We build unmanned aircraft and sell them through dealers to FPV pilots and small survey firms.
We need a twin-motor fixed-wing FPV aeroplane that can also do mapping work.

1. Volume is 3,000 aircraft a year.
2. Span is 2.5 m at most and length 1.4 m at most. The wings must come off by hand, without tools, and no packed piece may be longer than 1.4 m.
3. Flying mass is 4.6 kg at most with everything aboard, including a recovery parachute.
4. It carries a mapping camera of up to 1 kg. The body is 120 x 67 x 45 mm, and its 62 mm lens looks straight down. A small FPV camera looks ahead.
5. It must take the 22.2 V packs that our dealers stock: 10 Ah (165 x 64 x 59 mm, 1.35 kg), or 16 Ah (200 x 80 x 70 mm, 2.0 kg) when no mapping camera is aboard. It must balance with either.
6. It flies for 25 minutes on the 10 Ah pack, at a mean draw of no more than 500 W.
7. It flies level at up to 80 km/h and stands turns of 4 g.
8. One person throws it into the air. It lands on rough grass without a runway, and must stand landings of 11 g.
9. The parachute is released by radio and must open safely at up to 108 km/h. The aircraft then hangs level.
10. A dealer must be able to change propellers, motors and the servos of the control surfaces with hand tools.
11. The motors stop if their control signal fails, and pulling one plug isolates the battery.

# The design

**What the brief means in newtons**

1. **Load cases.** The full weight is 4.6 × 9.81 = 45 N. A 4 g turn puts 4 × 45 / 2 = 90 N on each wing. In an 11 g landing the 2.0 kg pack presses on its tray with 2.0 × 9.81 × 11 = 216 N. For the parachute opening at 108 km/h I allow 880 N, about 20 g. That is an estimate still to be tested.

**An aircraft that one person can throw**

2. **Wing.** Span is 2,240 mm and area about 49 dm². With a lift coefficient of 1.2 it stalls at √(2 × 45 / (1.225 × 0.49 × 1.2)) = 11 m/s. A wing of 35 dm² would be easier to pack, but stalls at 13 m/s, which asks too much of a throw.

3. **Motors on the wings, pulling.** This leaves the nose to the FPV camera and keeps the blades ahead of the parachute's lines. The shafts stand 328 mm from the centre, so a 280 mm propeller clears the pod by about 60 mm. The blades reach 38 mm below the belly. Propellers that clear the ground need a radius under 102 mm, which leaves only 53% of the disc area. I keep the large ones, though rigid blades will strike the ground on landing. Folding ones must replace them, far enough ahead of the nacelles to fold clear of the ground, and their thrust be measured.

4. **One boom and a T-tail.** Twin booms behind the motors would add a tail joint to each wing, and the wings must come off by hand. A tailplane at boom height would land only 100 mm above the ground, within reach of rough grass, so it sits on the fin, 209 mm above the boom's axis. Its download at full elevator is taken as 18 N. That bends the 20 × 18 mm carbon boom by 18 × 0.5 = 9 N m where it leaves its socket, or 33 MPa.

**Wings off without tools**

5. **Joiners.** A one-piece wing breaks the packing limit. Two carbon tubes therefore slide through the pod into both wings. Their sleeves end at the root joint, so there I reckon all the bending on the 15.8 × 14 mm main joiner: 90 × 0.418 = 38 N m on 148 mm³, or 250 MPa. A proof load has to confirm that the bought tube stands it. The rear joiner takes the twist. One M4 thumb screw locks each wing, and a D-sub connector at the root mates as the wing slides on.

**Twenty-five minutes from 222 Wh**

6. **Drive.** Two 520 rpm/V outrunners turn 11 × 8 inch propellers directly. I estimate 11 A each in level flight: 2 × 11 × 22.2 = 488 W. At 40 A each motor gives 60 / (2π × 520) × 40 = 0.73 N m and an estimated 28 N of thrust, so both together pull more than the aircraft weighs. The propellers turn opposite ways to cancel their torque. The controllers limit the current to 40 A, which keeps the pair at 80 A through a 90 A battery plug and a 100 A fuse. Each wing's own fuse and connector contacts are rated at just those 40 A, so full throttle is for the launch only. Blades then turn about 60 mm from the sides of the pod that the thrower holds, so the autopilot must be set to keep the motors still in the hand, whatever the throttle stick says. It is to start them 0.3 s after the push of the throw has ended. At an assumed 6 m/s the aircraft is then 6 × 0.3 = 1.8 m away, more than its own length, and has sunk 9.81 × 0.3² / 2 = 0.44 m at most. Full throttle lasts 1 s at most. Even at 3.8 − 0.2 = 3.6 kg and without drag, that adds 2 × 28 / 3.6 × 1 = 15.6 m/s to the throw's 6 m/s, which is only 3% under 80 km/h, or 22.2 m/s. Thrust and throw are guesses, so both must be measured and the 1 s cut to suit. The climb goes on under the throttle cap for level flight.

**Two packs, one camera, one balance point**

7. **Pod.** The pack lies on a tray under the front hatch, and sliding it trims the balance to 83 mm behind the leading edge. The 16 Ah pack slides aft under the parachute's bridle with 0.5 mm to spare. The mapping camera lies behind the 10 Ah pack, between two plywood formers 148 mm apart, over a 66 mm window. Power leads run outside the formers, clear of its bay.

**A parachute that must get out**

8. **Anchorage.** Foam can't hold 880 N at a point, so the bridle's front legs loop round the main spar's sleeve and the third round the rear one. Each front leg pulls 440 N, 46 mm inside a former. The sleeve alone would see 440 × 46 / 215 = 94 MPa, and the former's hole 440 / (18 × 3) = 8 MPa. In a pull straight up the rear leg takes 880 × 13 / 80 = 143 N, which puts 143 × 148 / 4 / 58 = 91 MPa on its 10 × 8 mm sleeve.

9. **Release.** A hand latch at the cover's rear serves for packing. In flight a servo draws a 2 mm pin by 2 × 10 × sin 35° = 11.5 mm, through a guide that takes the side load. A 6 N spring then throws up the cover's front, and a lanyard draws the parachute out.

**Control surfaces**

10. **Servos.** All five are one 12 g type with 0.2 N m at stall, of which I count on a third. The elevator has the weakest linkage: 0.067 × 15.7 / 17 = 0.062 N m, against an estimated 0.053 N m at full throw and 80 km/h. A 4 mm carbon tube carries the horn's torque out toward the elevator's tips.

**Making 3,000 a year**

- Pod, wings, tail and control surfaces: steam-moulded EPO bead foam. It is light and gives way in a hard landing. Every pocket opens toward a mould half. Hinge holes are drilled, except in the fin's shells, where they lie in the joint and are moulded.
- Belly pad, spar covers and bay liner: foam sheet, cut on a steel-rule die.
- Root ribs, motor mounts, boom socket, boom cap, collar, tail saddle and horns: injection-moulded PA6-GF30, for stiffness at the joints.
- Parachute cover, latch cases and sliders: injection-moulded ASA, which stands sunlight.
- Formers, tray, deck and floor: 3 mm plywood, laser-cut. Tabs locate all but the tray, which lies on a ledge in the shells. Keepers and latch bases: laser-cut ABS.
- Pushrods, release pin and springs: stainless steel wire, threaded or coiled.
- Bought: carbon tubes cut to length, motors, controllers, propellers, servos, radios, autopilot, parachute and fasteners. The power board is made to order.

**Assembly and service**

1. Build the plywood frame with avionics and boom socket. Glue frame, tray, latches and release into the left pod shell, lay the harness, and close the right shell.
2. Slide the spar sleeves through the pod and glue on the root ribs.
3. Build the fin on the boom's collar with both servo leads inside. Hinge the rudder and elevator, and screw on the tailplane.
4. Join the tail's plugs, stow them in the boom's front end, and bolt the boom in.
5. Fit spars, cover, servo, rib, aileron, cowl and motor to each wing.
6. Slide the joiners through the pod and the wings onto them, pack the parachute and strap in the battery.

For service, the aileron servos come out through windows under the wings, the rudder's through a door in the fin, and the elevator's from below once two screws free the tailplane. They are tacked with hot melt. Motors and propellers are screwed on.

**Check against the brief**

1. Volume: the processes suit it; not costed.
2. Size: met, 2,240 of 2,500 mm in span and 1,270 of 1,400 mm in length. The longest packed piece is the pod with its tail, at that same 1,270 mm. A packed wing is about 980 mm long, and one thumb screw releases it.
3. Mass: missed with a 1 kg camera and the parachute aboard, at an estimated 4.8 kg. Without the camera it is about 3.8 kg with the 10 Ah pack and 4.45 kg with the 16 Ah pack. At least 0.2 kg, plus whatever the folding propellers and point 9's changes add, must come out of the airframe before point 7's proof load; that cures point 4 too.
4. Payload: missed. The camera fits, but 4.6 − 3.8 leaves 0.8 kg. Without the parachute it is just under 1 kg.
5. Packs: the 10 Ah pack fits. The 16 Ah pack fits only at its nominal height, as 0.5 mm leaves no room for tolerance or swelling; point 9's new battery seat must lie lower. Balance is to be confirmed by weighing.
6. Endurance: to be tested. 500 W for 25 minutes takes about 210 of 222 Wh, which leaves almost no reserve. Slower flight helps, and must bring the mean to 0.8 × 222 × 60 / 25 = 426 W to save a fifth of the pack.
7. Speed and 4 g: to be tested, with a proof load on joiners, glue lines and the wing tips, where foam alone carries the last 285 mm. There is no airspeed sensor, so after the launch the autopilot caps the throttle at what level flight at 80 km/h takes. Flight tests set that cap, and a dive can still pass the speed, so the autopilot must limit its angle too.
8. Throw and landing: landing is missed with the rigid blades, as one that stops pointing down will hit the ground. With folding ones it is to be tested. So is the throw: motors that start after it must bring the aircraft to 11 m/s before it sinks to the grass, and no jolt in the hand may start them.
9. Parachute: missed, as the battery's seat is reckoned only for the landing and the release has no backup. The opening itself is to be tested. Nor is level hanging shown: the bridle's leg lengths must be set to meet above the balance point, and checked by hanging the aircraft up. At 880 N, and with 0.2 kg taken out of the aircraft, the 16 Ah pack loads its seat with 880 × 2.0 / 4.25 = 414 N, well above the 216 N landing case. Tray, ledge and straps must hold that downward and, since the canopy first pulls aft, forward too, without raising the pack toward the bridle. The release also hangs on the single 5.3 V supply, which has no backup. A small second battery must back it up.
10. Service: met, with hex keys, pliers, a 3 mm bar for the propeller nuts and a warm blade for the hot melt.
11. Cut-off: met. The controllers brake and cut out when their signal is lost, and the battery plug isolates everything now aboard. The same pull must also cut off point 9's backup battery, or the parachute's release stays live.

**Not yet in the model below**

- Release waits for: folding propellers, lighter airframe, battery seat, backup battery, the bridle's leg lengths, the autopilot's launch and dive settings, and the throttle cap's value from flight tests.
- The cruising speed can follow in flight tests.

design.py (build123d, millimetres) builds the pieces and their assembly, and ends with product, the parts list, where each made piece names the folder of its shop programs. Part 1 of 4:

FILE: design.py
"""Twin-motor fixed-wing FPV and mapping UAV: EPO foam pod, wings and T-tail on carbon tubes.

x runs along the span (+x is the left wing), y aft from the wing's leading edge, z up from the belly pad.
"""

import math
from collections import namedtuple
from functools import cache

from build123d import *


HALF_SPAN = 1120
NOSE_Y, TAIL_Y = -276, 994
EPO_DENSITY = 35e-6
CARBON_DENSITY = 1.55e-3
FOAM_DRAFT, DRAFT = 1.5, 1  # degrees, in foam and in injection mouldings
PLY = 3  # plywood and ABS sheet
GLUE = 0.05  # bond line
WALL, GATE_ROOM = 1.8, 0.6  # injection mouldings: wall, and room for a gate's scar

# Pod. A row is: y, half width, bottom, top, height of the widest line, fullness above it and below it.
POD = [
    (NOSE_Y, 13, 41, 66, 53, 2, 2),
    (-269, 42, 29, 79, 55, 2, 2),
    (-249, 75, 21, 97, 60, 2.1, 2),
    (-215, 102, 14, 115, 67, 2.3, 2.1),
    (-160, 121, 7, 134, 75, 2.4, 2.1),
    (-90, 127, 1, 152, 85, 2.5, 2.2),
    (-10, 124, -2, 170, 94, 2.4, 2.3),
    (80, 117, -2, 171, 98, 2.3, 2.4),
    (170, 107, 0, 171, 100, 2.3, 2.4),
    (250, 92, 12, 169, 100, 2.4, 2.4),
    (325, 63, 32, 157, 100, 2.7, 2.4),
    (380, 39, 56, 138, 100, 3, 2.4),
    (410, 26, 74, 124, 100, 2.6, 2.3),
    (424, 16, 84, 115, 100, 2, 2),
]
ROOM = [  # inside walls of about 12 mm
    (-226, 72, 30, 95, 65, 2.3, 2.2),
    (-200, 94, 25, 107, 69, 2.3, 2.2),
    (-160, 108, 19, 121, 75, 2.4, 2.2),
    (-90, 115, 15, 140, 85, 2.5, 2.3),
    (-10, 112, 15, 157, 94, 2.4, 2.4),
    (80, 105, 15, 159, 98, 2.3, 2.4),
    (170, 95, 15, 159, 100, 2.3, 2.4),
    (250, 80, 25, 156, 100, 2.4, 2.4),
    (295, 61, 38, 149, 100, 2.4, 2.4),
    (326, 42, 54, 134, 100, 2.5, 2.4),
]
TAIL_HOLLOW = [(333, 44, 50, 134, 100, 2.6, 2.4), (360, 35, 60, 128, 100, 2.8, 2.4), (387, 23, 74, 120, 100, 2.8, 2.4)]  # between the boom's formers
BRIDGE_Y, BRIDGE_Z, BRIDGE_STEP = (-4, 76), 130, (20, 146)  # foam between the two hatches; ahead of the step (y, z) it is thinner
BEARERS_Y, BEARER_W = (-95, -20, 62, 156), 14  # foam ribs from the belly up to the battery tray and the camera mount
PEGS, PEG_D, PEG_H = [(-248, 32), (-150, 12), (10, 9), (215, 12), (310, 36), (20, 143)], 6, 5  # (y, z)
LENS_Z, LENS_D = 53, 16
AIR_WAY = (5, 37, 47)  # takes air from round the lens to the video transmitter: half width, from z, to z
BELLY_Z, BELLY_R, BELLY_PAD = 3, 30, (88, -40, 160)  # pad: width, from y, to y
DIMPLE_AT, DIMPLE_R = (134, -59, 118), 17  # finger hollow on each side of the hatch
HATCH_SEAM = [(-233, 125), (-229, 100), (-70, 103), (-30, 141), (6, 165), (6, 190)]  # (y, z) on the centre plane
HATCH_GAP = 0.5
MOUTH_FRONT, MOUTH_REAR = (100, 73, -150, 90), (176, 80, 35, 118)  # they blunt the opening's rim: half axes, y, z; width, length, radius, z
TONGUE_W, TONGUE_Y, TONGUE_Z = 30, (-240, -206), 95
TONGUE_SEAT = (20, -226, 106)  # half width, front and top of the block that carries it
CATCH_W, CATCH_Y, CATCH_Z = 44, -229.5, (84, 102)  # slotted plate that takes the tongue, and its rear face
HATCH_PIVOT, HATCH_SWING = (-230, 108), 20  # the hatch tips about its front edge; from 4 degrees on it can be drawn out aft
SCREEN_FRONT = [(84, -53), (80, -88), (66, -122), (42, -149), (0, -163)]  # black windscreen, (half width, y)
SCREEN_REAR = [SCREEN_FRONT[0], (68, -69), (40, -78), (0, -80)]
SCREEN_DEPTH, SCREEN_T, SCREEN_HOLE = 1.2, 0.3, (6, -87)  # its step in the hatch, its film, and a hole: diameter, y

# Parachute cover
COVER_Y, COVER_HALF, COVER_R, COVER_T = (73, 322), 65, (36, 48), 1.6
BAY_INSET, COVER_LIP = 8, 3
SCOOP, SCOOP_Z = [(208, 9, 9), (221, 6.5, 7), (234, 3, 3.5)], 169  # y, half width, height
COVER_PIVOT, COVER_SWING = (COVER_Y[1], 157.6), 12  # the ejector tips it about its rear edge; the hook is off the bolt at 10.5 degrees
HOOK_W, HOOK_GAP, HOOK_CATCH = 16, 0.5, 2  # its rear hook: width, gap to the bolt's tip, and how far it reaches under the bolt
COVER_PAD, COVER_LUG = 4.5, 2  # depth of the face that the release keeper is glued to, and of the lugs that it hangs on
EJECTOR_Y, EJECTOR_TOP, EJECTOR_CUP = 94, 170.8, (1, 4)  # cup: wall, depth
EJECTOR_D, EJECTOR_WIRE, EJECTOR_FREE, EJECTOR_COILS = 12.5, 0.8, 100, 20  # 6 N over a stroke of 52, against 0.3 N of the cover's weight
EJECTOR_GUIDE = (117, 169)  # a length of the fin post's tube inside the spring: from z, to z

# Latches and their keepers
LATCH_W, LATCH_L, LATCH_H, LATCH_WALL = 20, 26, 11, 1.6
BOLT_W, BOLT_H, BOLT_OUT, BOLT_TIP, BOLT_RAMP, LATCH_TRAVEL = 10, 7, 3.5, 0.6, 28, 5  # the ramp lies 28 degrees off the way of closing
KNOB_W, KNOB_T, KNOB_UP = 6, 3, 3
SLIDE_PLAY = 0.2
SPRING_D, SPRING_WIRE, SPRING_FREE, SPRING_COILS = 5, 0.5, 24, 11
SPRING_FITTED = LATCH_L - 2 * LATCH_WALL - KNOB_T
SPRING_SEAT = (0, LATCH_WALL + KNOB_T, SPRING_D / 2 + 0.3 - LATCH_H)
KEEPER_W, KEEPER_H, KEEPER_WINDOW, KEEPER_LEDGE = 32, 16, (24, 8), (7, 3)  # ledges on the hatch set its height: width, depth
HATCH_LATCH = (HATCH_SEAM[-1][0] + PLY + 0.5, 171)  # (y, z) of the top front edge
COVER_LATCH = (COVER_Y[1] + HOOK_GAP + BOLT_OUT, 158)
RELEASE_PIN, RELEASE_ARM, RELEASE_SWING = (44.5, 150.5), 10, 70  # the parachute servo draws a steel pin: (y, z) of its clevis when shut, and that hole's radius on the arm
RELEASE_PIN_L, RELEASE_PIN_THREAD, RELEASE_PIN_CHAMFER = 23, 9, 0.3
RELEASE_GUIDE, RELEASE_GUIDE_Y, RELEASE_GUIDE_HOLE = (44, 20), COVER_Y[0] - PLY - 1, 2.4  # it takes the pin's load off the servo; y of its rear face
RELEASE_KEEPER_Z, RELEASE_KEEPER, RELEASE_SLOT = 172, (22, 27), (8, 3.2)  # its top; its neck's width and its height; the pin's slot
LANYARD_AT, LANYARD_HOLE, LANYARD_EYE = (-10, 80, 159), 3, (12, 4.5)  # the lanyard is tied through a rib under the cover: its length, and its reach below the hole

# Wing. A row is: x, leading edge, trailing edge, underside, depth of the section.
WING_Z, CHORD, DEPTH, EDGE = 94, 238, 28, 3  # EDGE: thickness of trailing edges
SECTION_TOP = [(1, 0), (0.9, 0.24), (0.8, 0.446), (0.7, 0.628), (0.6, 0.782), (0.5, 0.9), (0.4, 0.974), (0.3, 1), (0.2, 0.971), (0.1, 0.82), (0.05, 0.675), (0.0125, 0.466)]  # Clark Y
SECTION_NOSE = [(0, 0.3), (0.0125, 0.15), (0.04, 0.06), (0.08, 0.012), (0.12, 0)]
ROOT_X, RIB_W, RIB_WEB = 142, 9, 3  # the two root ribs meet at ROOT_X
WING = [(ROOT_X + RIB_WEB, 0, CHORD, WING_Z, DEPTH), (590, 0, CHORD, WING_Z, DEPTH), (846, 0, 214, WING_Z, 25)]
WING_TIP = [WING[-1], (880, 1, 213, 95, 25), (915, 6, 213, 99, 24), (950, 18, 214, 104, 23), (990, 35, 215, 110, 21), (1030, 52, 216, 116, 19), (1070, 69, 218, 122, 17), (1104, 83, 219, 127, 16)]
WING_END = [WING_TIP[-1], (1112, 88, 218, 129, 14), (1117, 95, 214, 131, 11), (HALF_SPAN, 108, 204, 134, 6)]
FAIRING = [  # as a wing row, then the rise and the thickness of the trailing edge
    (28, -6, 384, 72, 56, 20, 16),
    (62, -16, 338, 72, 59, 21, 13),
    (90, -16, 299, 77, 58, 17, 9),
    (110, -11, 274, 84, 46, 9, 7),
    (123, -5, 254, 90, 35, 3, 6),
    (ROOT_X - RIB_W, -1.5, 239.5, WING_Z - 1.5, 30, 0, 6),
]
RIB_WINDOWS = [(35, 107, 40, 14), (184, 100.5, 46, 7)]  # y, z, length, height
HINGE_Y, AILERON_X, FLAP_X = 190, (593, 843), (213, 449)
AILERON_Z, AILERON_UP, AILERON_DOWN = WING_Z + 6.5, 22, 28
AILERON_HINGES, AILERON_HORN_X, AILERON_DROOP = (615, 695, 800), 722, 12
GROOVE_W, GROOVE_D, END_GAP = 2.5, 1.5, 1.5
SKIN_T = 4  # spar cover
SPAR_COVER = [(151.5, 28), (695, 28), (760, 54), (840, 54), (840, 88), (760, 88), (760, 162), (588, 162), (588, 188), (151.5, 188)]
BAYS = [(5, (31, 114), (57, 117.5)), (5, (83, 117.5), (141, 113)), (4, (160, 110), (183, 106))]  # rows of hollows between the ribs: how many, and (y, z) at the front and back of the roof
NACELLE_HOLLOWS = [(28, 31, 57, 135), (18, 83, 104, 129)]  # half width, from y, to y, roof
BAY_X, BAY_PITCH, BAY_RIB = 191, 99, 6
Spar = namedtuple("Spar", "y z sleeve tube bore joiner sleeve_end end")  # carbon tube sizes, then the x at which each tube ends
MAIN_SPAR = Spar(70, WING_Z + SKIN_T + 9, 18, 16, 14, 420, 465, 835)
REAR_SPAR = Spar(150, WING_Z + SKIN_T + 5, 10, 8, 6, 330, 365, 585)
TUBE_PLAY, JOINER_PLAY = 0.2, 0.5  # ground off joiners and spars, so that they slide in their sleeves; at each end of a joiner, where it is set as the spar is glued in
PLUG_Y, PLUG_Z = 112, 107
PLUG_FLANGE, PLUG_SHELL, PLUG_NOSE, PLUG_BACK, PLUG_PITCH = (39.1, 12.5), (26, 9), 6.1, 9, 33.3  # D-sub shell size A (7W2)
PLUG_SEAT = 6.7 / 2  # a mated pair has 6.35 to 7.1 between its flanges
PLUG_SCREW, PLUG_SCREW_HEAD, PLUG_SCREW_SUNK, PLUG_NUT = 2.5, 5.6, 0.1, (4.6, 4)  # ISO 10642 M2.5, into clinch nuts on the flange (diameter, height)
DUCT_W, DUCT_Z = 16, 111  # cable duct in the wing
FAIRING_HOLLOWS = [  # each from its inner section to its outer one: x, from y, to y, floor, roof at the front and at the back; 6 mm of foam stay round them
    [(95, 8, 54, 92, 116, 126), (124, 16, 54, 98, 110, 118)],
    [(75, 163, 262, 96, 132, 112), (124, 163, 204, 99, 112, 104)],
]
LOCK_Z, LOCK_EAR, LOCK_BOSS = 80, 16, (10, 8)  # thumb screw under the root

# Nacelle. A row is: y, half width, top, bottom.
MOTOR_X, MOTOR_Z = 328, 102
NACELLE = [(-54, 36, 137, 67), (-35, 44, 142, 63), (0, 50, 147, 60), (35, 48, 148, 60), (70, 41, 146, 63), (105, 30, 138, 71), (135, 18, 127, 83), (158, 7, 110, 97)]
NACELLE_FULL, COWL_END_Y = 2.2, 138
CUP_D, CUP_DEPTH, CUP_RIM, CUP_FLOOR = 58, 43, (64, 2), 2.5  # motor mount
CUP_KEY_T, CUP_BOSS, CUP_VENT = 2.4, (8, 7), (11, 20)  # boss: diameter, length; vent: diameter, radius
CROSS_R, CROSS_T, CROSS_ARM, CROSS_HUB, CROSS_SINK = 22, 3, 8, 34, 6.9
MOTOR_D, MOTOR_H, MOTOR_BASE, STATOR, STACK = 35, 44, 5, 28, 20  # 2820 outrunner
MOTOR_TUBE = MOTOR_BASE + STACK + 8  # height of the bearing tube
MOTOR_HOLES = [(9.5, 0), (-9.5, 0), (0, 12.5), (0, -12.5)]  # M3 at 19 and 25 mm
SHAFT_D, STUD_D, STUD_L, WASHER_T = 5, 6, 23, 1.6
MOTOR_BEARING = (5, 11, 5)  # 685
ESC, ESC_Y = (30, 70, 13), 8
ESC_Z, ESC_BAY, ESC_WINDOW = WING_Z - ESC[2], (19, 79, 92), (17, 5, 90)  # bay: half width, floor, end; window that it goes in by: half width, from, to
PROP_R, PROP_PITCH, HUB_D, HUB_T = 140, 203, 24, 12  # 11 x 8 inch, 28 N of thrust at 40 A; one of 12 inches clears the pod too
BLADE = [(8, 13, 0, 7), (24, 18, 0, 5.5), (48, 24, -1, 4.2), (74, 25, 0, 3.4), (100, 21, 1, 2.7), (120, 15, 4, 2.1), (132, 9, 7, 1.5), (PROP_R - 1, 4, 10, 1)]  # radius, chord, sweep, thickness
BLADE_ROOT_ANGLE = 40
PROP_ANGLES = (2, -16)
SPINNER_D, SPINNER_L, SPINNER_NOSE_R, SPINNER_THREAD, SPINNER_CHAMFER = 15.5, 25, 3, 13, 0.5
TOMMY_D, TOMMY_AT = 3.2, 19.5  # hole for a 3 mm tightening bar

# Boom
BOOM_Z, BOOM_D, BOOM_BORE, BOOM_Y = 100, 20, 18, (327, 868)
SOCKET_Y, SOCKET_FLANGE, SOCKET_GAP = (325, 430), (36, 78, 2), 0.6  # flange width, length and thickness, and the slit between the two halves
SOCKET_MOUTH, BOOM_KEY = 16, (3, 5)  # the shoulder that the boom stops on, and two keys that clock it: width, length
SOCKET_R = BOOM_D / 2 + 2
BOOM_BOLT_Y, BOOM_BOLT_HOLE, BOSS_D, BOSS_H, NUT_SEAT, NUT_POCKET = 372, 4.1, 12, 19, 14, 7.1  # the bolt locks the boom in, and draws the loose upper half down onto it
CAP, CAP_Z, CAP_H, CAP_SLOPE = [(29, -19), (22, 21)], 145, 10, 18  # plan about the bolt, top at the bolt, height, degrees
CAP_PLAY = 0.2  # of the cap's spigot across the flats of the upper half's nut pocket, and of its well over the boss
COLLAR = [(12.5, 726), (17, 736), (18, 745), (SOCKET_R, 746)]  # (radius, y)
COLLAR_BOLT_Y, COLLAR_SEAT, COLLAR_LUG = 740, 12.5, (10, 21, 18)  # lug: diameter, reach to the left and to the right
TEE_END_Y, POST_Y, POST_D, POST_BORE, POST_SOCKET, POST_WALL = 903, 893, 10, 9, 22, 1.5  # a servo plug passes the bore
LEAD_WAY_Y, LEAD_WAY_D = 875, 9.5  # the rudder's lead and its plug pass here
RUDDER_WELL, ELEVATOR_WELL = (12, 134, 176), (12, 901, 932, 280)  # for the servos' plugs: diameter, from z, to z; width, from y, to y, floor

# Tail. A row is: station, leading edge, trailing edge, thickness; the fin's also has that of its trailing edge.
TAIL_SECTION = [(1, 0), (0.85, 0.38), (0.7, 0.69), (0.5, 0.94), (0.3, 1), (0.15, 0.9), (0.06, 0.66), (0.015, 0.35)]
FIN = [(104, 770, 938, 26, 6.5), (128, 799, 947, 26, 6.5), (160, 816, 956, 25, 5), (225, 843, 972, 23, EDGE), (294, 870, 988, 20, EDGE)]
FIN_FOOT = [(746, 19, 81, 119, 100, 2, 2), (775, 21, 79, 126, 100, 2, 2), (820, 21, 79, 128, 100, 2, 2), (870, 18, 81, 123, 100, 2, 2), (906, 15, 85, 118, 100, 2, 2), (930, 5, 98, 111, 104, 2, 2)]
RUDDER_TOP, RUDDER_SWEEP, RUDDER_L, RUDDER_THROW = (950, 293), 14.5, 158, 25  # (y, z) of the hinge line's top
RUDDER_HINGES, RUDDER_HORN = (25, 136), 114  # down the hinge line
TAIL_Z, TAIL_T = 309, 14
TAILPLANE = [(0, 858, TAIL_Y, TAIL_T), (234, 888, TAIL_Y, 11), (246, 895, TAIL_Y, 10), (253, 912, TAIL_Y - 1, 7)]
BLISTER = [(861, 4, 2), (872, 13, 13), (895, 18, 20), (925, 17, 21), (945, 12, 16), (956, 4, 4)]  # y, half width, height
ELEVATOR_Y, ELEVATOR_THROW, ELEVATOR_HINGES, ELEVATOR_HORN_X = 960, 20, (-205, -70, 70, 205), 20
TAIL_SPAR_Y, TAIL_SPAR_D, TAIL_SPAR_BORE, TAIL_SPAR_HALF = 930, 6, 4, 225  # it lies on the tailplane's plate
ELEVATOR_TUBE_Y, ELEVATOR_TUBE_D, ELEVATOR_TUBE_BORE = ELEVATOR_Y + 17.5, 4, 3  # it lies on the horn's plate, and carries its torque out to the tips
TAIL_SCREWS_Y, TAIL_PLATE = (880, 939), (-20, 31, 873, 947)
SADDLE_Y, SADDLE_W, SADDLE_Z = (868, 946), 23, (FIN[-1][0], TAIL_Z - TAIL_T / 2)

# Servos and linkages
SERVO_L, SERVO_W, SERVO_EARS, SERVO_EAR_T = 22.8, 12.2, 32.3, 2.5  # 12 g class
SERVO_UP, SERVO_DOWN, SERVO_AXIS, SERVO_BOSS = 6.8, 15.9, 6.1, (11.6, 4)
SPLINE_D, ARM_R, ARM_T, ARM_Z = 4.8, 17, 1.5, 14.25  # ARM_Z: from the ears to the arm's middle
HORN_PLATE, HORN_DROP, HORN_T = (18, 4, 18, 1.5), 13, 1.8  # plate: width, from y, to y, thickness
LINK_L, PIN_D, CLEVIS_L, CLEVIS_SLOT, ROD_D, ROD_L, ROD_THREAD = 57, 1.5, 19, 8, 2, 33, 10
LEAD_PLUG, LEAD_SOCKET, LEAD_MATE = (7.9, 14, 2.7), (10.5, 18, 4), 10  # three-pin servo plug, the socket of an extension lead, and how far it goes in
BOOM_PLUGS_Y, ELEVATOR_PLUG_Y = 351, 925  # mouths of the sockets that lie in the boom's front end and in the top of the fin
SERVO_DOOR = (-22.5, 11.5, -17.5, 18.5)  # in the fin's left side, about the servo's ears: from and to along the case, then along its axis
HINGE_D, HINGE_LEG, HINGE_GAP = 3.2, 13, 0.4  # 1/8 inch hinge points

# Plywood frame and equipment, all. An outline is a list of (half width, y).
TRAY_Z, TRAY = 20, [(50, -168), (62, -130), (71, -90), (74, -65), (74, 0), (73, 64)]  # a 16 Ah pack of 200 x 80 x 70 slides under the main sleeve and the bridle
TRAY_TOP = TRAY_Z + PLY
TRAY_RECESS = [(62, -156), (66, -143), TRAY[2]]  # in the foam beside the tray's front, for the video transmitter and the battery's plug
STRAPS_Y, STRAP_W, STRAP_T, STRAP_SLOT, STRAP_WAY = (-62, 22), 20, 1.5, 4, 3  # STRAP_WAY: room under the plywood
TRIM_STRAP_Y = -135  # spare slots: the pack can lie up to 63 further forward, to balance a heavier tail or denser foam
BATTERY, BATTERY_Y, VOLTS = (64, 165, 59), -22, 22.2  # here the aircraft, in EPO, balances at y = 83; with a camera of 1 kg the pack lies 20 further forward, and a 16 Ah one in the camera's stead 34 further aft
TRAY_WINDOW, GRIP_PAD, GRIP_X = (30, 46), (9, 150, 2), 25.5  # a window between each two bearers; hook-and-loop strips beside them keep the pack from sliding
BATTERY_Z = TRAY_TOP + GRIP_PAD[2]
XT90_AT, XT90, XT90_PITCH = (54, -112), (21, 18, 10.5), 11  # each half: width, length, height
FUSE, FUSE_Y, WING_FUSE_AT = (13, 42, 9), -65, (137, 89.5)  # MIDI fuse in its sleeve; y of the main one, and (y, z) of each wing's on its former
FORMER_X, FORMER = 74, [(50, 46), (150, 46), (208, 56), (208, 120), (82, 120), (82, BRIDGE_Z), (50, BRIDGE_Z)]  # wing formers, (y, z)
FORMER_WINDOWS = [(84, 72, 52, 34), (134, 67, 32, 24), (180, 91, 38, 42)]  # y, z, length, height; the leads pass the last
FLOOR_Z, FLOOR, FLOOR_TABS_Y = 120, [(103, FORMER[4][0]), (94, 170), (80, 250), (60, 295), (42, SOCKET_Y[0])], (104, 185)
FLOOR_WINDOW, FLOOR_SLOT = (76, 130, 284), (56, 20, 96, 196)  # width, from y, to y; x, width, from y, to y
MOUNT = [TRAY[-1], (64, 160)]  # the camera mount carries the tray on aft
CAMERA_Y, CAMERA_L, CAMERA_WINDOW = 109, 68, 66  # between the formers and under the main sleeve goes a body of 120 x 67 x 45; a lens of 62 looks out over 97 degrees or more
CAMERA_STRAP_X, CAMERA_STRAP_W = 43, 15
DECK_Z, DECK_TABS_Y, DECK = 62, (166, 194), [(FORMER_X, 150), (FORMER_X, 211), (86, 211), (77, 250), (53, 303), (38, SOCKET_Y[0])]
DECK_WINDOWS = [(0, 188, 56, 46), (59, 182, 20, 48), (-59, 182, 20, 48), (50, 244, 34, 44)]  # x, y, width, length; the first lets air to the board's underside
TAB_W, TAB_PLAY = 16, 0.1
BOOM_FORMERS = [(SOCKET_Y[0], 47, 49, 139, (72, 116)), (392, 26, 77, 122, (92, 108))]  # y, half width, bottom, top, and the z between which the cheeks pass through
CHEEK_X, CHEEK_Y, CHEEK_TAB_Y, CHEEK_END = SOCKET_FLANGE[0] / 2, 286, 303, (86, 114)  # two cheeks tie both boom formers to deck and floor; end: their depth at the rear one
BOARD_Y, BOARD, BOARD_R, BOARD_HOLES, STANDOFF_H = 188, (84, 68, 1.6), 3, (76, 60), 12
STANDOFF_M, STANDOFF_AF = 3, 5.5
BATTERY_PADS, ESC_PADS = [(0, -26), (19, -26)], [(22, -4), (34, -4)]  # plus and minus on the board; the controllers' are on both sides
AUTOPILOT_SOCKET, VIDEO_SOCKET = (-10, 28), (-27, 28)
AUTOPILOT_Y, AUTOPILOT = 256, (44, 50, 15)
GPS_Y, GPS = 305, (28, 28, 9)
RADIO, RECEIVER_AT, TELEMETRY_AT = (10, 42, 24), (-60, 240), (-68, -42)
VTX_AT, VTX = (-48, -136), (24, 36, 7)
VIDEO_ANTENNA, TELEMETRY_ANTENNA, ANTENNA_INSET = (10, 50), (6, 86), 6  # diameter and length; both stand upright inside the foam, on one end of their radio
USB_AT, USB = (-54, -54), (14, 24, 8)  # the autopilot's port, brought forward to the battery's hatch
SHUTTER_AT = (-28, 151)  # socket for the mapping camera's trigger, at the deck's front edge
FPV_CAMERA, FPV_LENS = 19, (14, 12)
FPV_Y = NOSE_Y + FPV_LENS[1] + 3
PARACHUTE, PARACHUTE_R, PARACHUTE_Y, PARACHUTE_SQUEEZE = (94, 196), 25, 202, 0.3
BRIDLE_X, BRIDLE_NOTCH, LINER_HOLE = 28, (18, 114), (16, 154)  # the front legs; the floor is cut away from them: width, to y; the rear leg passes the liner: diameter, y
AWG12, AWG14, PHASE_D, FLAT_LEAD, BRIDLE_T, LANYARD_D = 4.4, 3.4, 3, 1.3, 2.5, 2
INSERT_M3, INSERT_M4, CLEAR_M3, CLEAR_M4 = 4, 5, 3.4, 4.3  # hole sizes
SMALL_WASHER_T = 0.5

UP = (Align.CENTER, Align.CENTER, Align.MIN)
DOWN = (Align.CENTER, Align.CENTER, Align.MAX)
LEFT, RIGHT = SIDES = 1, -1

# A control's frame has x along its hinge line, y aft and its horn toward -z. hinges and horn lie along x; seat: depth of the horn's seat;
# servo_z: height of the servo's axis; way: where its output points along x; near: where its lead leaves along y; droop: of the hinge points' rear legs.
Control = namedtuple("Control", "frame hinges horn seat servo_z way near droop down up")
AILERONS = {side: Control(Pos(0, HINGE_Y, AILERON_Z), [side * x for x in AILERON_HINGES], side * AILERON_HORN_X, AILERON_Z - WING_Z - 1, WING_Z + SKIN_T + SERVO_W / 2 - AILERON_Z, side, -1, AILERON_DROOP, AILERON_DOWN, AILERON_UP) for side in SIDES}
ELEVATOR = Control(Pos(0, ELEVATOR_Y, TAIL_Z), ELEVATOR_HINGES, ELEVATOR_HORN_X, 2.7, (SERVO_W - TAIL_T) / 2, 1, -1, 0, ELEVATOR_THROW, ELEVATOR_THROW)
RUDDER = Control(Pos(0, *RUDDER_TOP) * Rot(-RUDDER_SWEEP, 0, 0) * Rot(0, 90, 0), RUDDER_HINGES, RUDDER_HORN, 4.9, 0, -1, 1, 0, RUDDER_THROW, RUDDER_THROW)
CONTROLS = {"left aileron": AILERONS[LEFT], "right aileron": AILERONS[RIGHT], "elevator": ELEVATOR, "rudder": RUDDER}

# Places
MOUNT_PLACES = {side: Plane.XZ.location * Pos(side * MOTOR_X, MOTOR_Z, CUP_RIM[1] - CUP_DEPTH - NACELLE[0][0]) for side in SIDES}  # z forward, from the cup's floor
LATCH_PLACES = {"hatch latch": Pos(0, *HATCH_LATCH), "cover latch": Pos(0, *COVER_LATCH)}
RELEASE_AT = Vector(0, *RELEASE_PIN) - Vector(RELEASE_ARM, 0, ARM_Z).rotate(Axis.Z, RELEASE_SWING / 2)  # the servo's ears; its arm swings evenly about x
RELEASE_PLACE = Pos(0, *RELEASE_PIN) * Rot(0, 90, 0)
EJECTOR_FITTED = EJECTOR_TOP - FLOOR_Z - PLY
TAIL_SPAR_Z, ELEVATOR_TUBE_Z = SADDLE_Z[1] + PLY + TAIL_SPAR_D / 2, TAIL_Z - ELEVATOR.seat + ELEVATOR_TUBE_D / 2
CAP_PLACE = Pos(0, BOOM_BOLT_Y, BOOM_Z + BOSS_H)
CAP_TOP = Plane(Pos(0, 0, CAP_Z - BOOM_Z - BOSS_H) * Rot(-CAP_SLOPE, 0, 0))
BOOM_PLUGS_Z = BOOM_Z - math.sqrt(BOOM_BORE**2 - LEAD_SOCKET[0] ** 2) / 2  # the lower one lies in the bore, and the other on it
LEAD_PLACES = [  # of the elevator's and the rudder's plug at the servo, then of both at the boom's joint
    Pos(0, ELEVATOR_PLUG_Y, ELEVATOR_WELL[3] + LEAD_SOCKET[2] / 2),
    Pos(0, LEAD_WAY_Y, RUDDER_WELL[1] + LEAD_SOCKET[1]) * Rot(90, 0, 0),
    *(Pos(0, BOOM_PLUGS_Y, BOOM_PLUGS_Z + (k + 0.5) * LEAD_SOCKET[2]) for k in range(2)),
]
SHUTTER_PLACE = Pos(*SHUTTER_AT, DECK_Z + PLY + LEAD_SOCKET[2] / 2) * Rot(0, 0, 180)


# ---------------------------------------------------------------- outer shapes


def block(x0, x1, y0, y1, z0, z1):
    return Solid.make_box(x1 - x0, y1 - y0, z1 - z0, Plane((x0, y0, z0)))


def rod(d, start, end):
    way = Vector(end) - Vector(start)
    return Solid.make_cylinder(d / 2, way.length, Plane(start, z_dir=way))


def upright(face, z0, z1):
    return Solid.extrude(Pos(0, 0, z0) * face, (0, 0, z1 - z0))


def flat(corners):
    return Face(Wire.make_polygon(corners))


def sideways(outline, x0, x1):
    """An outline of (y, z), drawn along x."""
    return Solid.extrude(flat([(x0, y, z) for y, z in outline]), (x1 - x0, 0, 0))


def both_sides(half):
    """The closed outline of a half that is given as (half width, y)."""
    return [*half, *((-x, y) for x, y in reversed(half))]


def faired(rows, count):
    """Rows at even steps, on curves that pass through the given ones and never overshoot them."""
    steps = [math.hypot(b[0] - a[0], max(abs(v - u) for u, v in zip(a[1:4], b[1:4]))) for a, b in zip(rows, rows[1:])]
    rates = [[(v - u) / h for u, v in zip(a, b)] for a, b, h in zip(rows, rows[1:], steps)]
    slopes = [rates[0], *([2 * p * q / (p + q) if p * q > 0 else 0 for p, q in zip(a, b)] for a, b in zip(rates, rates[1:])), rates[-1]]
    out = []
    for i in range(count):
        s, k = i * sum(steps) / (count - 1), 0
        while k < len(steps) - 1 and s > steps[k]:
            s, k = s - steps[k], k + 1
        t, h = s / steps[k], steps[k]
        out.append([(1 + 2 * t) * (1 - t) ** 2 * a + t * (1 - t) ** 2 * h * p + t * t * (3 - 2 * t) * b + t * t * (t - 1) * h * q for a, b, p, q in zip(rows[k], rows[k + 1], slopes[k], slopes[k + 1])])
    return out


def oval_point(y, half, high, mid, full, degrees):
    c, s = math.cos(math.radians(degrees)), math.sin(math.radians(degrees))
    reach = (abs(c) ** full + abs(s) ** full) ** (-1 / full)
    return Vector(-half * reach * c, y, mid + high * reach * s)


def hull(rows, count):
    """A smooth body along y through oval sections."""
    ovals = [[oval_point(y, half, *((top - mid, mid, above) if a < 180 else (mid - bottom, mid, below)), a) for a in range(0, 360, 15)] for y, half, bottom, top, mid, above, below in faired(rows, count)]
    return Solid.make_loft([Wire([Edge.make_spline(points, periodic=True, parameters=list(range(25)))]) for points in ovals])


def hump(rows, full=2):
    """A smooth half body on z = 0, through rows of y, half width and height; a negative height hangs below."""
    arches = [[oval_point(y, half, high, 0, full, a) for a in range(0, 181, 15)] for y, half, high in faired(rows, 14)]
    return Solid.make_loft([Wire([Edge.make_spline(points, parameters=list(range(13))), Edge.make_line(points[-1], points[0])]) for points in arches])


def aerofoil(x, front, back, under, depth, rise=0.0, edge=EDGE, grow=0.0):
    """The flat-bottomed wing section across x, grown all round by grow."""
    shape = SECTION_TOP + SECTION_NOSE
    points = [Vector(x, front + f * (back - front), under + h * depth + (f * edge + f * f * rise) * (k < len(SECTION_TOP))) for k, (f, h) in enumerate(shape)]
    points.append(Vector(x, back, under + rise))
    ways = [((points[k] - points[max(k - 1, 0)]) / max((points[k] - points[max(k - 1, 0)]).length, 1) + (points[k + 1] - points[k]).normalized()).normalized() for k in range(len(shape) - 1)] + [Vector(0, 1, 0)]
    curve = [p + Vector(0, w.Z + (k == 0), -w.Y) * grow for k, (p, w) in enumerate(zip(points, ways))]
    heel = points[-1] + Vector(0, grow, -grow)
    knots = [-math.sqrt(f) for f, _ in SECTION_TOP] + [math.sqrt(f) for f, _ in SECTION_NOSE]
    return Wire([Edge.make_spline(curve, parameters=knots), Edge.make_line(curve[-1], heel), Edge.make_line(heel, curve[0])])


def tail_foil(plane, station, front, back, thick, edge=EDGE):
    """The symmetric tail section; the plane's x is the chord and its z the span."""
    side = [(front + f * (back - front), (h * (thick - 0.3 * edge) + f * edge) / 2) for f, h in TAIL_SECTION]
    points = [plane.from_local_coords((u, v, station)) for u, v in [*side, (front, 0), *((u, -v) for u, v in reversed(side))]]
    knots = [-math.sqrt(f) for f, _ in TAIL_SECTION] + [0] + [math.sqrt(f) for f, _ in reversed(TAIL_SECTION)]
    return Wire([Edge.make_spline(points, parameters=knots), Edge.make_line(points[-1], points[0])])


@cache
def pod_body():
    return hull(POD, 40)


@cache
def pod_room():
    with BuildPart() as room:
        add(hull(ROOM, 20))
        add(sideways([(BRIDGE_Y[0], 200), (BRIDGE_Y[0], BRIDGE_STEP[1]), BRIDGE_STEP, (BRIDGE_STEP[0], BRIDGE_Z), (BRIDGE_Y[1], BRIDGE_Z), (BRIDGE_Y[1], 200)], -150, 150), mode=Mode.SUBTRACT)
        add([block(-150, 150, y - BEARER_W / 2, y + BEARER_W / 2, 0, TRAY_Z + 1) for y in BEARERS_Y], mode=Mode.SUBTRACT)
    return room.part


@cache
def pod_skin():
    """The left half of the pod, solid, with its wing fairing and the tenon for the root rib."""
    with BuildPart() as skin:
        add(pod_body())
        add(Solid.make_loft([aerofoil(*row) for row in FAIRING]))
        add(Solid.make_loft([aerofoil(x, *WING[0][1:]) for x in (ROOT_X - RIB_W, ROOT_X - RIB_WEB)], ruled=True))
        add(block(0, 200, NOSE_Y - 10, 500, BELLY_Z, 200), mode=Mode.INTERSECT)
        add(Pos(DIMPLE_AT) * Solid.make_sphere(DIMPLE_R), mode=Mode.SUBTRACT)
    return skin.part


def hatch_room(gap=0.0):
    """All that lies above the hatch's seam, which closes in toward each side for draft."""
    def seam(x):
        lean = abs(x) * math.tan(math.radians(DRAFT))
        corners = [(x, y + (lean + gap) * (1 if k < 2 else -1), z + lean) for k, (y, z) in enumerate(HATCH_SEAM)]
        outline = Wire.make_polygon([*corners, (x, corners[0][1], corners[-1][2])])
        for k, radius in ((2, 70), (3, 200)):
            outline = outline.fillet_2d(radius, [outline.vertices().sort_by_distance(corners[k])[0]])
        return outline
    return Solid.make_loft([seam(x) for x in (-150, 0, 150)], ruled=True)


def cover_plan(inset=0.0):
    with BuildSketch() as plan:
        Polygon(*both_sides([(COVER_HALF - inset, COVER_Y[0] + inset), (COVER_HALF - inset, COVER_Y[1] - inset)]), align=None)
        fillet(plan.vertices().group_by(Axis.Y)[-1], COVER_R[1] - inset)
        fillet(plan.vertices().group_by(Axis.Y)[0], COVER_R[0] - inset)
    return plan.sketch.face()


@cache
def wing_panel():
    return Solid.make_loft([aerofoil(*row) for row in WING], ruled=True)


@cache
def wing_skin():
    """The left wing, solid, with its upturned tip and the top of the nacelle."""
    with BuildPart() as skin:
        add(wing_panel())
        add(Solid.make_loft([aerofoil(*row) for row in WING_TIP]))
        add(Solid.make_loft([aerofoil(*row) for row in WING_END], ruled=True))
        add(Pos(MOTOR_X, 0, MOTOR_Z) * hump([(y, half, top - MOTOR_Z) for y, half, top, _ in NACELLE], NACELLE_FULL))
    return skin.part


@cache
def fin_blade():
    return Solid.make_loft([tail_foil(Plane((0, 0, 0), x_dir=(0, 1, 0), z_dir=(0, 0, 1)), *row) for row in faired(FIN, 9)])


@cache
def tailplane_panel():
    rows = [*((-x, *rest) for x, *rest in TAILPLANE[:0:-1]), *TAILPLANE]
    return Solid.make_loft([tail_foil(Plane((0, 0, TAIL_Z), x_dir=(0, 1, 0), z_dir=(1, 0, 0)), *row) for row in rows], ruled=True)


def propeller(hand):
    """Three blades on a hub that seats on z = 0 and pulls toward +z; hand 1 turns clockwise seen from ahead."""
    sections = []
    for r, chord, sweep, thick in BLADE:
        pitch = min(math.atan(PROP_PITCH / (2 * math.pi * r)), math.radians(BLADE_ROOT_ANGLE))
        sections.append(Wire.make_ellipse(chord / 2, thick / 2, Plane((-hand * sweep, r, HUB_T / 2 - sweep * math.tan(pitch)), x_dir=(hand * math.cos(pitch), 0, math.sin(pitch)), z_dir=(0, 1, 0))))
    blade = Solid.make_loft(sections)
    with BuildPart() as prop:
        Cylinder(HUB_D / 2, HUB_T, align=UP)
        with PolarLocations(0, 3):
            add(blade)
        Cylinder(STUD_D / 2 + 0.05, 3 * HUB_T, mode=Mode.SUBTRACT)
    return prop.part


# ---------------------------------------------------------------- control linkages


def linkage(control):
    """In the control's frame: the servo's axis, and the pins in its arm and in the horn."""
    horn_pin = Vector(control.horn, 0, -control.seat - HORN_DROP)
    reach = math.sqrt(LINK_L**2 - (control.servo_z - ARM_R - horn_pin.Z) ** 2)
    return Vector(control.horn, -reach, control.servo_z), Vector(control.horn, -reach, control.servo_z - ARM_R), horn_pin


def servo_place(control, arm=False):
    origin = linkage(control)[0] - Vector(control.way * ARM_Z, 0, 0)
    return control.frame * Plane(origin, x_dir=(0, 0, -1) if arm else (0, control.near, 0), z_dir=(control.way, 0, 0)).location


def link_place(control):
    """The pushrod lies along y from the pin in the servo's arm."""
    _, arm_pin, horn_pin = linkage(control)
    return control.frame * Pos(arm_pin) * Rot(math.degrees(math.asin((horn_pin.Z - arm_pin.Z) / LINK_L)), 0, 0)


def servo_pocket(control, below, over_hub=4.5):
    """Room for a servo that lies on its side, reaching so far below its axis, and for its arm's hub and swing."""
    axis, ear = linkage(control)[0], (SERVO_EARS - SERVO_L) / 2 + 0.3
    near, far, top = SERVO_AXIS, SERVO_AXIS - SERVO_L, ARM_Z - 3
    outline = [(far, -SERVO_DOWN), (near + ear, -SERVO_DOWN), (near + ear, SERVO_EAR_T), (near, SERVO_EAR_T), (near, top), (far, top), (far, SERVO_EAR_T), (far - ear, SERVO_EAR_T), (far - ear, -1), (far, -1)]
    case = upright(flat([(axis.X + control.way * (z - ARM_Z), axis.Y + control.near * x) for x, z in outline]), axis.Z - below, axis.Z + SERVO_W / 2)
    hub = block(axis.X - 3, axis.X + 3, axis.Y - 5, axis.Y + 5, axis.Z - 5, axis.Z + over_hub)
    swing = block(axis.X - 3, axis.X + 3, axis.Y - 13, axis.Y + 13, axis.Z - 30, axis.Z)
    return [control.frame * tool for tool in (case, hub, swing)]


def behind_hinge(control, x0, x1, surface):
    """All that lies behind the bevel of the moving surface (surface = 1) or of the fixed one (-1)."""
    above, below = (40 * math.tan(math.radians(throw / 2 + 1)) for throw in (control.up, control.down))
    outline = [(HINGE_GAP * surface, 0), ((HINGE_GAP + above) * surface, 40), (90, 40), (90, -40), ((HINGE_GAP + below) * surface, -40)]
    return control.frame * sideways(outline, x0, x1)


def hinge_places(control, surface):
    """Each hinge point's leg lies along y in the moving surface (surface = 1) or in the fixed one (-1)."""
    return [control.frame * Pos(x, 0, 0) * Rot(-control.droop if surface > 0 else 180, 0, 0) for x in control.hinges]


def hinge_holes(control, surface):
    return [place * rod(HINGE_D + 2 * GLUE, (0, -1, 0), (0, HINGE_LEG + 1, 0)) for place in hinge_places(control, surface)]


def horn_seat(control):
    width, _, end, _ = HORN_PLATE
    return control.frame * block(control.horn - width / 2 - 0.2, control.horn + width / 2 + 0.2, -3, end + GATE_ROOM, -20, -control.seat)


def control_surface(body, control, x0, x1, drilled):
    with BuildPart() as surface:
        add(body)
        add(behind_hinge(control, x0, x1, 1), mode=Mode.INTERSECT)
        add(horn_seat(control), mode=Mode.SUBTRACT)
        if drilled:
            add(hinge_holes(control, 1), mode=Mode.SUBTRACT)
    return surface.part


def mirrored(piece):
    with BuildPart() as other:
        add(piece)
        mirror(about=Plane.YZ, mode=Mode.REPLACE)
    return other.part


# ---------------------------------------------------------------- foam mouldings


def boom_former_plan(half, bottom, top):
    with BuildSketch() as plan, Locations((0, (bottom + top) / 2 - BOOM_Z)):
        RectangleRounded(2 * half, top - bottom, 0.8 * min(half, (top - bottom) / 2))
    return plan.sketch.face()


def boom_former_place(y):
    return Pos(0, y + PLY, BOOM_Z) * Plane.XZ.location


def cheek_outline():
    """As (y, z), without its tabs."""
    (front, *_, (low, high)), (rear, *_) = BOOM_FORMERS
    return [(CHEEK_Y, DECK_Z + PLY), (front, DECK_Z + PLY), (front, low), (front + PLY, low), (rear, CHEEK_END[0]), (rear, CHEEK_END[1]), (front + PLY, high), (front, high), (front, FLOOR_Z), (CHEEK_Y, FLOOR_Z)]


def fairing_hollow(sections):
    return Solid.make_loft([Wire.make_polygon([(x, y0, floor), (x, y1, floor), (x, y1, back), (x, y0, front)]) for x, y0, y1, floor, front, back in sections], ruled=True)


def pod_pockets():
    """All that the mould's core forms in the left shell, from the centre plane outward."""
    keeper, release_y, pin_z = KEEPER_W / 2 + 0.5, RELEASE_AT.Y, RELEASE_PIN[1]
    flange = SOCKET_GAP / 2 + SOCKET_FLANGE[2] + GLUE
    with BuildSketch() as front, Locations((0, MOUTH_FRONT[2])):
        Ellipse(*MOUTH_FRONT[:2])
    with BuildSketch() as rear, Locations((0, BRIDGE_Y[0] + 0.5)):
        RectangleRounded(*MOUTH_REAR[:3], align=(Align.CENTER, Align.MAX))
    hatches = [
        hatch_room(),
        upright(front.sketch.face(), MOUTH_FRONT[3], 110),
        upright(rear.sketch.face(), MOUTH_REAR[3], 170),
        block(-1, keeper, -20, HATCH_LATCH[0], HATCH_LATCH[1] - KEEPER_H - KEEPER_LEDGE[1] - 1, 195),
        block(-1, TONGUE_SEAT[0] + 0.5, CATCH_Y, -180, CATCH_Z[0], TONGUE_SEAT[2]),
        block(-1, CATCH_W / 2, CATCH_Y - PLY, CATCH_Y, *CATCH_Z),
        block(-1, TONGUE_W / 2 + 0.5, TONGUE_Y[0] - 1, CATCH_Y, TONGUE_Z - 4, TONGUE_Z + PLY + 0.2),
        upright(cover_plan(BAY_INSET), FLOOR_Z + PLY, 195),
        block(-1, keeper, RELEASE_GUIDE_Y, COVER_Y[0] + 15, RELEASE_KEEPER_Z - RELEASE_KEEPER[1] - 2, 195),
        block(-1, LATCH_W / 2, COVER_Y[1] - 15, COVER_LATCH[0], COVER_LATCH[1] - LATCH_H - PLY, 195),
        *(block(-1, LATCH_W / 2, y, y + LATCH_L + GATE_ROOM, z - LATCH_H - PLY, 195) for y, z in (HATCH_LATCH, COVER_LATCH)),
        block(-1, SERVO_EARS / 2 + 3.5, release_y - SERVO_W / 2, release_y + SERVO_W / 2, BRIDGE_Z - 2, pin_z),
        block(-1, RELEASE_ARM + 3, release_y - 14.5, RELEASE_GUIDE_Y - 1, pin_z - 4, HATCH_LATCH[1] - LATCH_H - PLY + 0.5),
        block(-1, RELEASE_GUIDE[0] / 2, RELEASE_GUIDE_Y - PLY, RELEASE_GUIDE_Y, pin_z - RELEASE_GUIDE[1] / 2, pin_z + RELEASE_GUIDE[1] / 2),
    ]
    grooves = [
        *(upright(flat(both_sides(outline)), z, FORMER[0][1]) for outline, z in ((TRAY + MOUNT[1:], TRAY_Z), (TRAY_RECESS, TRAY_TOP))),  # tray and camera mount lie on a ledge
        block(-1, BATTERY[0] / 2 + STRAP_SLOT, TRIM_STRAP_Y - STRAP_W / 2 - 1, TRIM_STRAP_Y + STRAP_W / 2 + 1, TRAY_Z - STRAP_WAY, TRAY_TOP),
        *(upright(flat(both_sides(outline)), z, z + PLY) for outline, z in ((DECK, DECK_Z), (FLOOR, FLOOR_Z))),
        *(boom_former_place(y) * upright(boom_former_plan(*size), 0, PLY) for y, *size, _ in BOOM_FORMERS),
        sideways(cheek_outline(), -1, CHEEK_X + PLY),
    ]
    wing = [
        *(rod(spar.sleeve + 2 * GLUE, (-1, spar.y, spar.z), (ROOT_X + 5, spar.y, spar.z)) for spar in (MAIN_SPAR, REAR_SPAR)),
        block(-1, ROOT_X + 5, PLUG_Y - PLUG_FLANGE[0] / 2 - 0.5, PLUG_Y + PLUG_FLANGE[0] / 2 + 0.5, PLUG_Z - PLUG_FLANGE[1] / 2 - 0.5, PLUG_Z + PLUG_FLANGE[1] / 2 + 0.5),
        *map(fairing_hollow, FAIRING_HOLLOWS),
    ]
    boom = [
        rod(2 * (SOCKET_R + GLUE), (0, SOCKET_Y[0] - 5, BOOM_Z), (0, SOCKET_Y[1] + 5, BOOM_Z)),
        block(-1, SOCKET_FLANGE[0] / 2, SOCKET_Y[0], SOCKET_Y[0] + SOCKET_FLANGE[1], BOOM_Z - flange, BOOM_Z + flange),
        rod(BOSS_D + 0.6, (0, BOOM_BOLT_Y, BOOM_Z - BOSS_H - 7), (0, BOOM_BOLT_Y, CAP_Z + 10)),
        CAP_PLACE * upright(flat(both_sides([(60, CAP[0][1] - 2), (60, 60)])), -20, 60).split(CAP_TOP.offset(-CAP_H)),
    ]
    cameras = [
        rod(LENS_D, (0, NOSE_Y - 5, LENS_Z), (0, FPV_Y + 2, LENS_Z)),
        block(-1, FPV_CAMERA / 2, FPV_Y, ROOM[0][0] + 2, LENS_Z - FPV_CAMERA / 2, LENS_Z + FPV_CAMERA / 2),
        block(-1, AIR_WAY[0], FPV_Y - 6, ROOM[0][0] + 2, *AIR_WAY[1:]),
        rod(CAMERA_WINDOW, (0, CAMERA_Y, -5), (0, CAMERA_Y, TRAY_Z)),
        block(-1, CAMERA_STRAP_X + CAMERA_STRAP_W / 2 + 1, CAMERA_Y - CAMERA_L / 2 - STRAP_WAY, CAMERA_Y + CAMERA_L / 2 + STRAP_WAY, TRAY_Z - STRAP_WAY, TRAY_TOP),
    ]
    return [pod_room(), hull(TAIL_HOLLOW, 5), *hatches, *grooves, *wing, *boom, *cameras]


def pegs(side):
    """They stand on the left shell, and the right one has their sockets."""
    return [Solid.make_cone(PEG_D / 2, PEG_D / 2 - 0.5, PEG_H + (side == RIGHT), Plane((0, y, z), z_dir=(-side, 0, 0))) for y, z in PEGS]


@cache
def pod_shell():
    with BuildPart() as shell:
        add(pod_skin())
        for pocket in pod_pockets():
            add(pocket, mode=Mode.SUBTRACT)
    return shell.part


def make_left_pod_shell():
    with BuildPart() as shell:
        add(pod_shell())
        add(pegs(LEFT))
    return shell.part


def make_right_pod_shell():
    with BuildPart() as shell:
        add(pod_shell())
        add(pegs(RIGHT), mode=Mode.SUBTRACT)
        mirror(about=Plane.YZ, mode=Mode.REPLACE)
    return shell.part


def keeper_ledges(rise=0):
    """The hatch's keeper stands on them while its glue sets."""
    (wide, deep), face, foot = KEEPER_LEDGE, HATCH_SEAM[-1][0], HATCH_LATCH[1] - KEEPER_H
    return [block(x, x + wide, face, face + PLY, foot - deep, foot + rise) for x in (-KEEPER_W / 2, KEEPER_W / 2 - wide)]


def hatch_lugs():
    """The blocks under the hatch that carry its tongue and its keeper."""
    half, front, top = TONGUE_SEAT
    return [
        block(-half, half, front, TONGUE_Y[1], TONGUE_Z + PLY, top),
        block(-KEEPER_W / 2, KEEPER_W / 2, -18, HATCH_SEAM[-1][0], HATCH_LATCH[1] - KEEPER_H - KEEPER_LEDGE[1], HATCH_LATCH[1] - 4),
        *keeper_ledges(),
    ]


def dimples():
    return [Pos(side * DIMPLE_AT[0], *DIMPLE_AT[1:]) * Solid.make_sphere(DIMPLE_R) for side in SIDES]


def screen_recess():
    """The windscreen's outline, from its underside up."""
    with BuildPart() as recess:
        with BuildSketch(Plane.XY.offset(MOTOR_Z)):
            with BuildLine():
                for half in (SCREEN_FRONT, SCREEN_REAR):
                    Spline(*half[:-1], *both_sides(half)[len(half):])
            make_face()
            with Locations((0, SCREEN_HOLE[1])):
                Circle(SCREEN_HOLE[0] / 2, mode=Mode.SUBTRACT)
        extrude(amount=100, dir=(0, 0, 1))
        add(Pos(0, 0, -SCREEN_DEPTH) * pod_body(), mode=Mode.SUBTRACT)
    return recess.part


def make_hatch():
    with BuildPart() as hatch:
        add(pod_body())
        add(hatch_room(HATCH_GAP), mode=Mode.INTERSECT)
        add(pod_room(), mode=Mode.SUBTRACT)
        add(dimples(), mode=Mode.SUBTRACT)
        add(screen_recess(), mode=Mode.SUBTRACT)
        add(hatch_lugs())
        add(hatch_bolt_room(), mode=Mode.SUBTRACT)
    return hatch.part


def hatch_bolt_room():
    return block(-BOLT_W / 2 - 2, BOLT_W / 2 + 2, HATCH_LATCH[0] - BOLT_OUT - 2, HATCH_LATCH[0], HATCH_LATCH[1] - 2 * KEEPER_H, HATCH_LATCH[1] - LATCH_H + KEEPER_WINDOW[1])

def cup_seat():
    """Room for a motor mount and for the air behind it, in the mount's frame."""
    taper, front = math.tan(math.radians(DRAFT)), CUP_DEPTH - CUP_RIM[1]
    return [
        Solid.make_cone(CUP_D / 2 + GLUE - (front + CUP_FLOOR) * taper, CUP_D / 2 + GLUE + 2 * taper, front + CUP_FLOOR + 2, Plane.XY.offset(-CUP_FLOOR)),
        block(-CUP_RIM[0] / 2, CUP_RIM[0] / 2, -CUP_KEY_T / 2, CUP_KEY_T / 2, -CUP_FLOOR, front + 2),
        rod(2 * CROSS_R + CUP_BOSS[0] + 1, (0, 0, -CUP_BOSS[1] - 4), (0, 0, 0)),
    ]


def channel(d, y, z, x0, x1):
    """A round-topped channel along x that opens downward."""
    with BuildPart() as tool:
        with BuildSketch(Plane.YZ.offset(x0)), Locations((y, z - 15)):
            SlotCenterToCenter(30, d + 2 * GLUE, rotation=90)
        extrude(amount=x1 - x0)
    return tool.part


def wing_pockets():
    """All that opens to the left wing's underside."""
    under, root = WING_Z - 10, ROOT_X - 40
    return [
        upright(flat(SPAR_COVER), under, WING_Z + SKIN_T),
        *(channel(d, spar.y, spar.z, root, end + 0.5) for spar in (MAIN_SPAR, REAR_SPAR) for d, end in ((spar.sleeve, spar.sleeve_end), (spar.tube - TUBE_PLAY, spar.end))),
        block(root, AILERON_HORN_X - ARM_Z, PLUG_Y - DUCT_W / 2, PLUG_Y + DUCT_W / 2 + 4, under, DUCT_Z),
        block(root, ROOT_X + 45, PLUG_Y - PLUG_FLANGE[0] / 2 - 0.5, PLUG_Y + PLUG_FLANGE[0] / 2 + 0.5, under, PLUG_Z + PLUG_FLANGE[1] / 2 + 0.5),
        *(Solid.extrude(flat([(BAY_X + k * BAY_PITCH, y, z) for y, z in (*roof, (roof[1][0], under), (roof[0][0], under))]), (BAY_PITCH - BAY_RIB, 0, 0)) for count, *roof in BAYS for k in range(count)),
        *(block(MOTOR_X - half, MOTOR_X + half, y0, y1, under, roof) for half, y0, y1, roof in NACELLE_HOLLOWS),
        *servo_pocket(AILERONS[LEFT], 20),
        *(MOUNT_PLACES[LEFT] * tool for tool in cup_seat()),
    ]


@cache
def wing(drilled=True):
    flap_chord = CHORD - HINGE_Y
    hinge_top = WING_Z + SECTION_TOP[2][1] * DEPTH + SECTION_TOP[2][0] * EDGE
    flap_top = Plane(Pos(sum(FLAP_X) / 2, HINGE_Y, hinge_top) * Rot(-math.degrees(math.atan((hinge_top - WING_Z - EDGE) / flap_chord)), 0, 0))
    with BuildPart() as panel:
        add(wing_skin())
        add(behind_hinge(AILERONS[LEFT], AILERON_X[0] - END_GAP, AILERON_X[1] + END_GAP, -1), mode=Mode.SUBTRACT)
        with BuildSketch(flap_top.offset(-GROOVE_D)):  # outline of the flap, which is left uncut
            Rectangle(FLAP_X[1] - FLAP_X[0] + GROOVE_W, flap_chord + 5, align=(Align.CENTER, Align.MIN))
            with Locations((0, GROOVE_W)):
                Rectangle(FLAP_X[1] - FLAP_X[0] - GROOVE_W, flap_chord + 5, align=(Align.CENTER, Align.MIN), mode=Mode.SUBTRACT)
        extrude(amount=3 * GROOVE_D, mode=Mode.SUBTRACT)
        for pocket in wing_pockets():
            add(pocket, mode=Mode.SUBTRACT)
        if drilled:
            add(hinge_holes(AILERONS[LEFT], -1), mode=Mode.SUBTRACT)
    return panel.part


def make_left_wing():
    return wing()


def make_right_wing():
    return mirrored(wing())


def make_left_aileron(drilled=True):
    return control_surface(wing_panel(), AILERONS[LEFT], *AILERON_X, drilled)


def make_right_aileron():
    return mirrored(make_left_aileron())


def spar_cover_slot():
    """For the leads to the speed controller: its width and the centres of both ends."""
    return DUCT_W, (MOTOR_X - 7, PLUG_Y), (MOTOR_X + 7, PLUG_Y)


def spar_cover_window():
    """The aileron's servo goes in and out through it."""
    x, y = AILERON_HORN_X, round(linkage_point(AILERONS[LEFT]).Y)
    return [(x - 31, y - 15), (x + 4, y - 15), (x + 4, y + 23), (x - 31, y + 23)]


def make_spar_cover():
    """Flat: turned over, it fits the other wing."""
    width, start, end = spar_cover_slot()
    with BuildPart() as cover:
        with BuildSketch():
            Polygon(*SPAR_COVER, align=None)
            Polygon(*spar_cover_window(), align=None, mode=Mode.SUBTRACT)
            SlotCenterPoint((Vector(start) + end) / 2, end, width, mode=Mode.SUBTRACT)
        extrude(amount=SKIN_T)
    return cover.part


def cowl_skin():
    with BuildPart() as skin:
        add(Pos(0, 0, MOTOR_Z) * hump([(y, half, bottom - MOTOR_Z) for y, half, _, bottom in NACELLE], NACELLE_FULL))
        add(block(-60, 60, -70, COWL_END_Y, 40, 120), mode=Mode.INTERSECT)
    return skin.part


def cowl_pockets():
    """All that opens to the top of the nacelle's cowl, the wing's own room first."""
    half, floor, end = ESC_BAY
    return [
        *(Pos(-MOTOR_X, 0, 0) * tool for tool in (wing_panel(), *(MOUNT_PLACES[LEFT] * seat for seat in cup_seat()))),
        block(-half, half, -10, end, floor, MOTOR_Z + 1),
        block(-12, 12, end - 1, PLUG_Y + DUCT_W / 2, ESC_Z, MOTOR_Z),
    ]


def cowl_window():
    half, front, back = ESC_WINDOW
    with BuildPart() as window:
        with BuildSketch(Plane.XY.offset(ESC_BAY[1])), Locations((0, (front + back) / 2)):
            RectangleRounded(2 * half, back - front, 5)
        extrude(amount=-25, taper=-FOAM_DRAFT)
    return window.part


def make_nacelle_cowl():
    with BuildPart() as cowl:
        add(cowl_skin())
        for pocket in (*cowl_pockets(), cowl_window()):
            add(pocket, mode=Mode.SUBTRACT)
    return cowl.part


@cache
def fin_skin():
    with BuildPart() as skin:
        add(fin_blade())
        add(hull(FIN_FOOT, 12))
        add(behind_hinge(RUDDER, -15, RUDDER_L + END_GAP, -1), mode=Mode.SUBTRACT)
    return skin.part


def fin_pockets():
    """All that opens to the joint between the fin's shells."""
    top, (width, front, back, floor), (wide, long, thick) = SADDLE_Z[0], ELEVATOR_WELL, LEAD_SOCKET
    return [
        rod(2 * (SOCKET_R + GLUE), (0, COLLAR[0][1], BOOM_Z), (0, TEE_END_Y + 0.5, BOOM_Z)),
        rod(POST_D + 2 * GLUE, (0, POST_Y, BOOM_Z), (0, POST_Y, top + 5)),
        *(rod(POST_D + 2 * POST_WALL + 0.2, (0, POST_Y, z0), (0, POST_Y, z1)) for z0, z1 in ((BOOM_Z, BOOM_Z + SOCKET_R + POST_SOCKET + 0.5), (SADDLE_Z[1] - POST_SOCKET - 0.5, top + 5))),
        rod(LEAD_WAY_D, (0, LEAD_WAY_Y, BOOM_Z), (0, LEAD_WAY_Y, RUDDER_WELL[1])),
        LEAD_PLACES[1] * block(-wide / 2, wide / 2, -long, 0, -thick / 2, thick / 2),  # it holds the rudder's socket
        rod(RUDDER_WELL[0], (0, LEAD_WAY_Y, RUDDER_WELL[1] + LEAD_MATE), (0, LEAD_WAY_Y, RUDDER_WELL[2])),
        block(-width / 2, width / 2, front + 1, back + 5, floor, top + 5),
        *servo_pocket(RUDDER, SERVO_W / 2, SERVO_W / 2),
        *hinge_holes(RUDDER, -1),
    ]


def linkage_point(control):
    return (control.frame * Pos(linkage(control)[0])).position


def servo_door_room():
    x0, x1, z0, z1 = SERVO_DOOR
    with BuildPart() as room:
        with BuildSketch(Plane(servo_place(RUDDER) * Pos((x0 + x1) / 2, 0, (z0 + z1) / 2) * Rot(90, 0, 0)).offset(SERVO_W / 2)):
            RectangleRounded(x1 - x0, z1 - z0, 3)
        extrude(amount=10)
    return room.part


def make_servo_door():
    """It lies flush in the fin's left side, over the rudder's servo."""
    with BuildPart() as door:
        add(fin_blade())
        add(servo_door_room(), mode=Mode.INTERSECT)
    return door.part


def fin_shell(side):
    with BuildPart() as shell:
        add(fin_skin())
        split(bisect_by=Plane.YZ, keep=Keep.TOP if side == LEFT else Keep.BOTTOM)
        for pocket in (*fin_pockets(), servo_door_room()):
            add(pocket, mode=Mode.SUBTRACT)
    return shell.part


def make_left_fin_shell():
    return fin_shell(LEFT)


def make_right_fin_shell():
    return fin_shell(RIGHT)


def make_rudder(drilled=True):
    return control_surface(fin_blade(), RUDDER, 0, RUDDER_L, drilled)
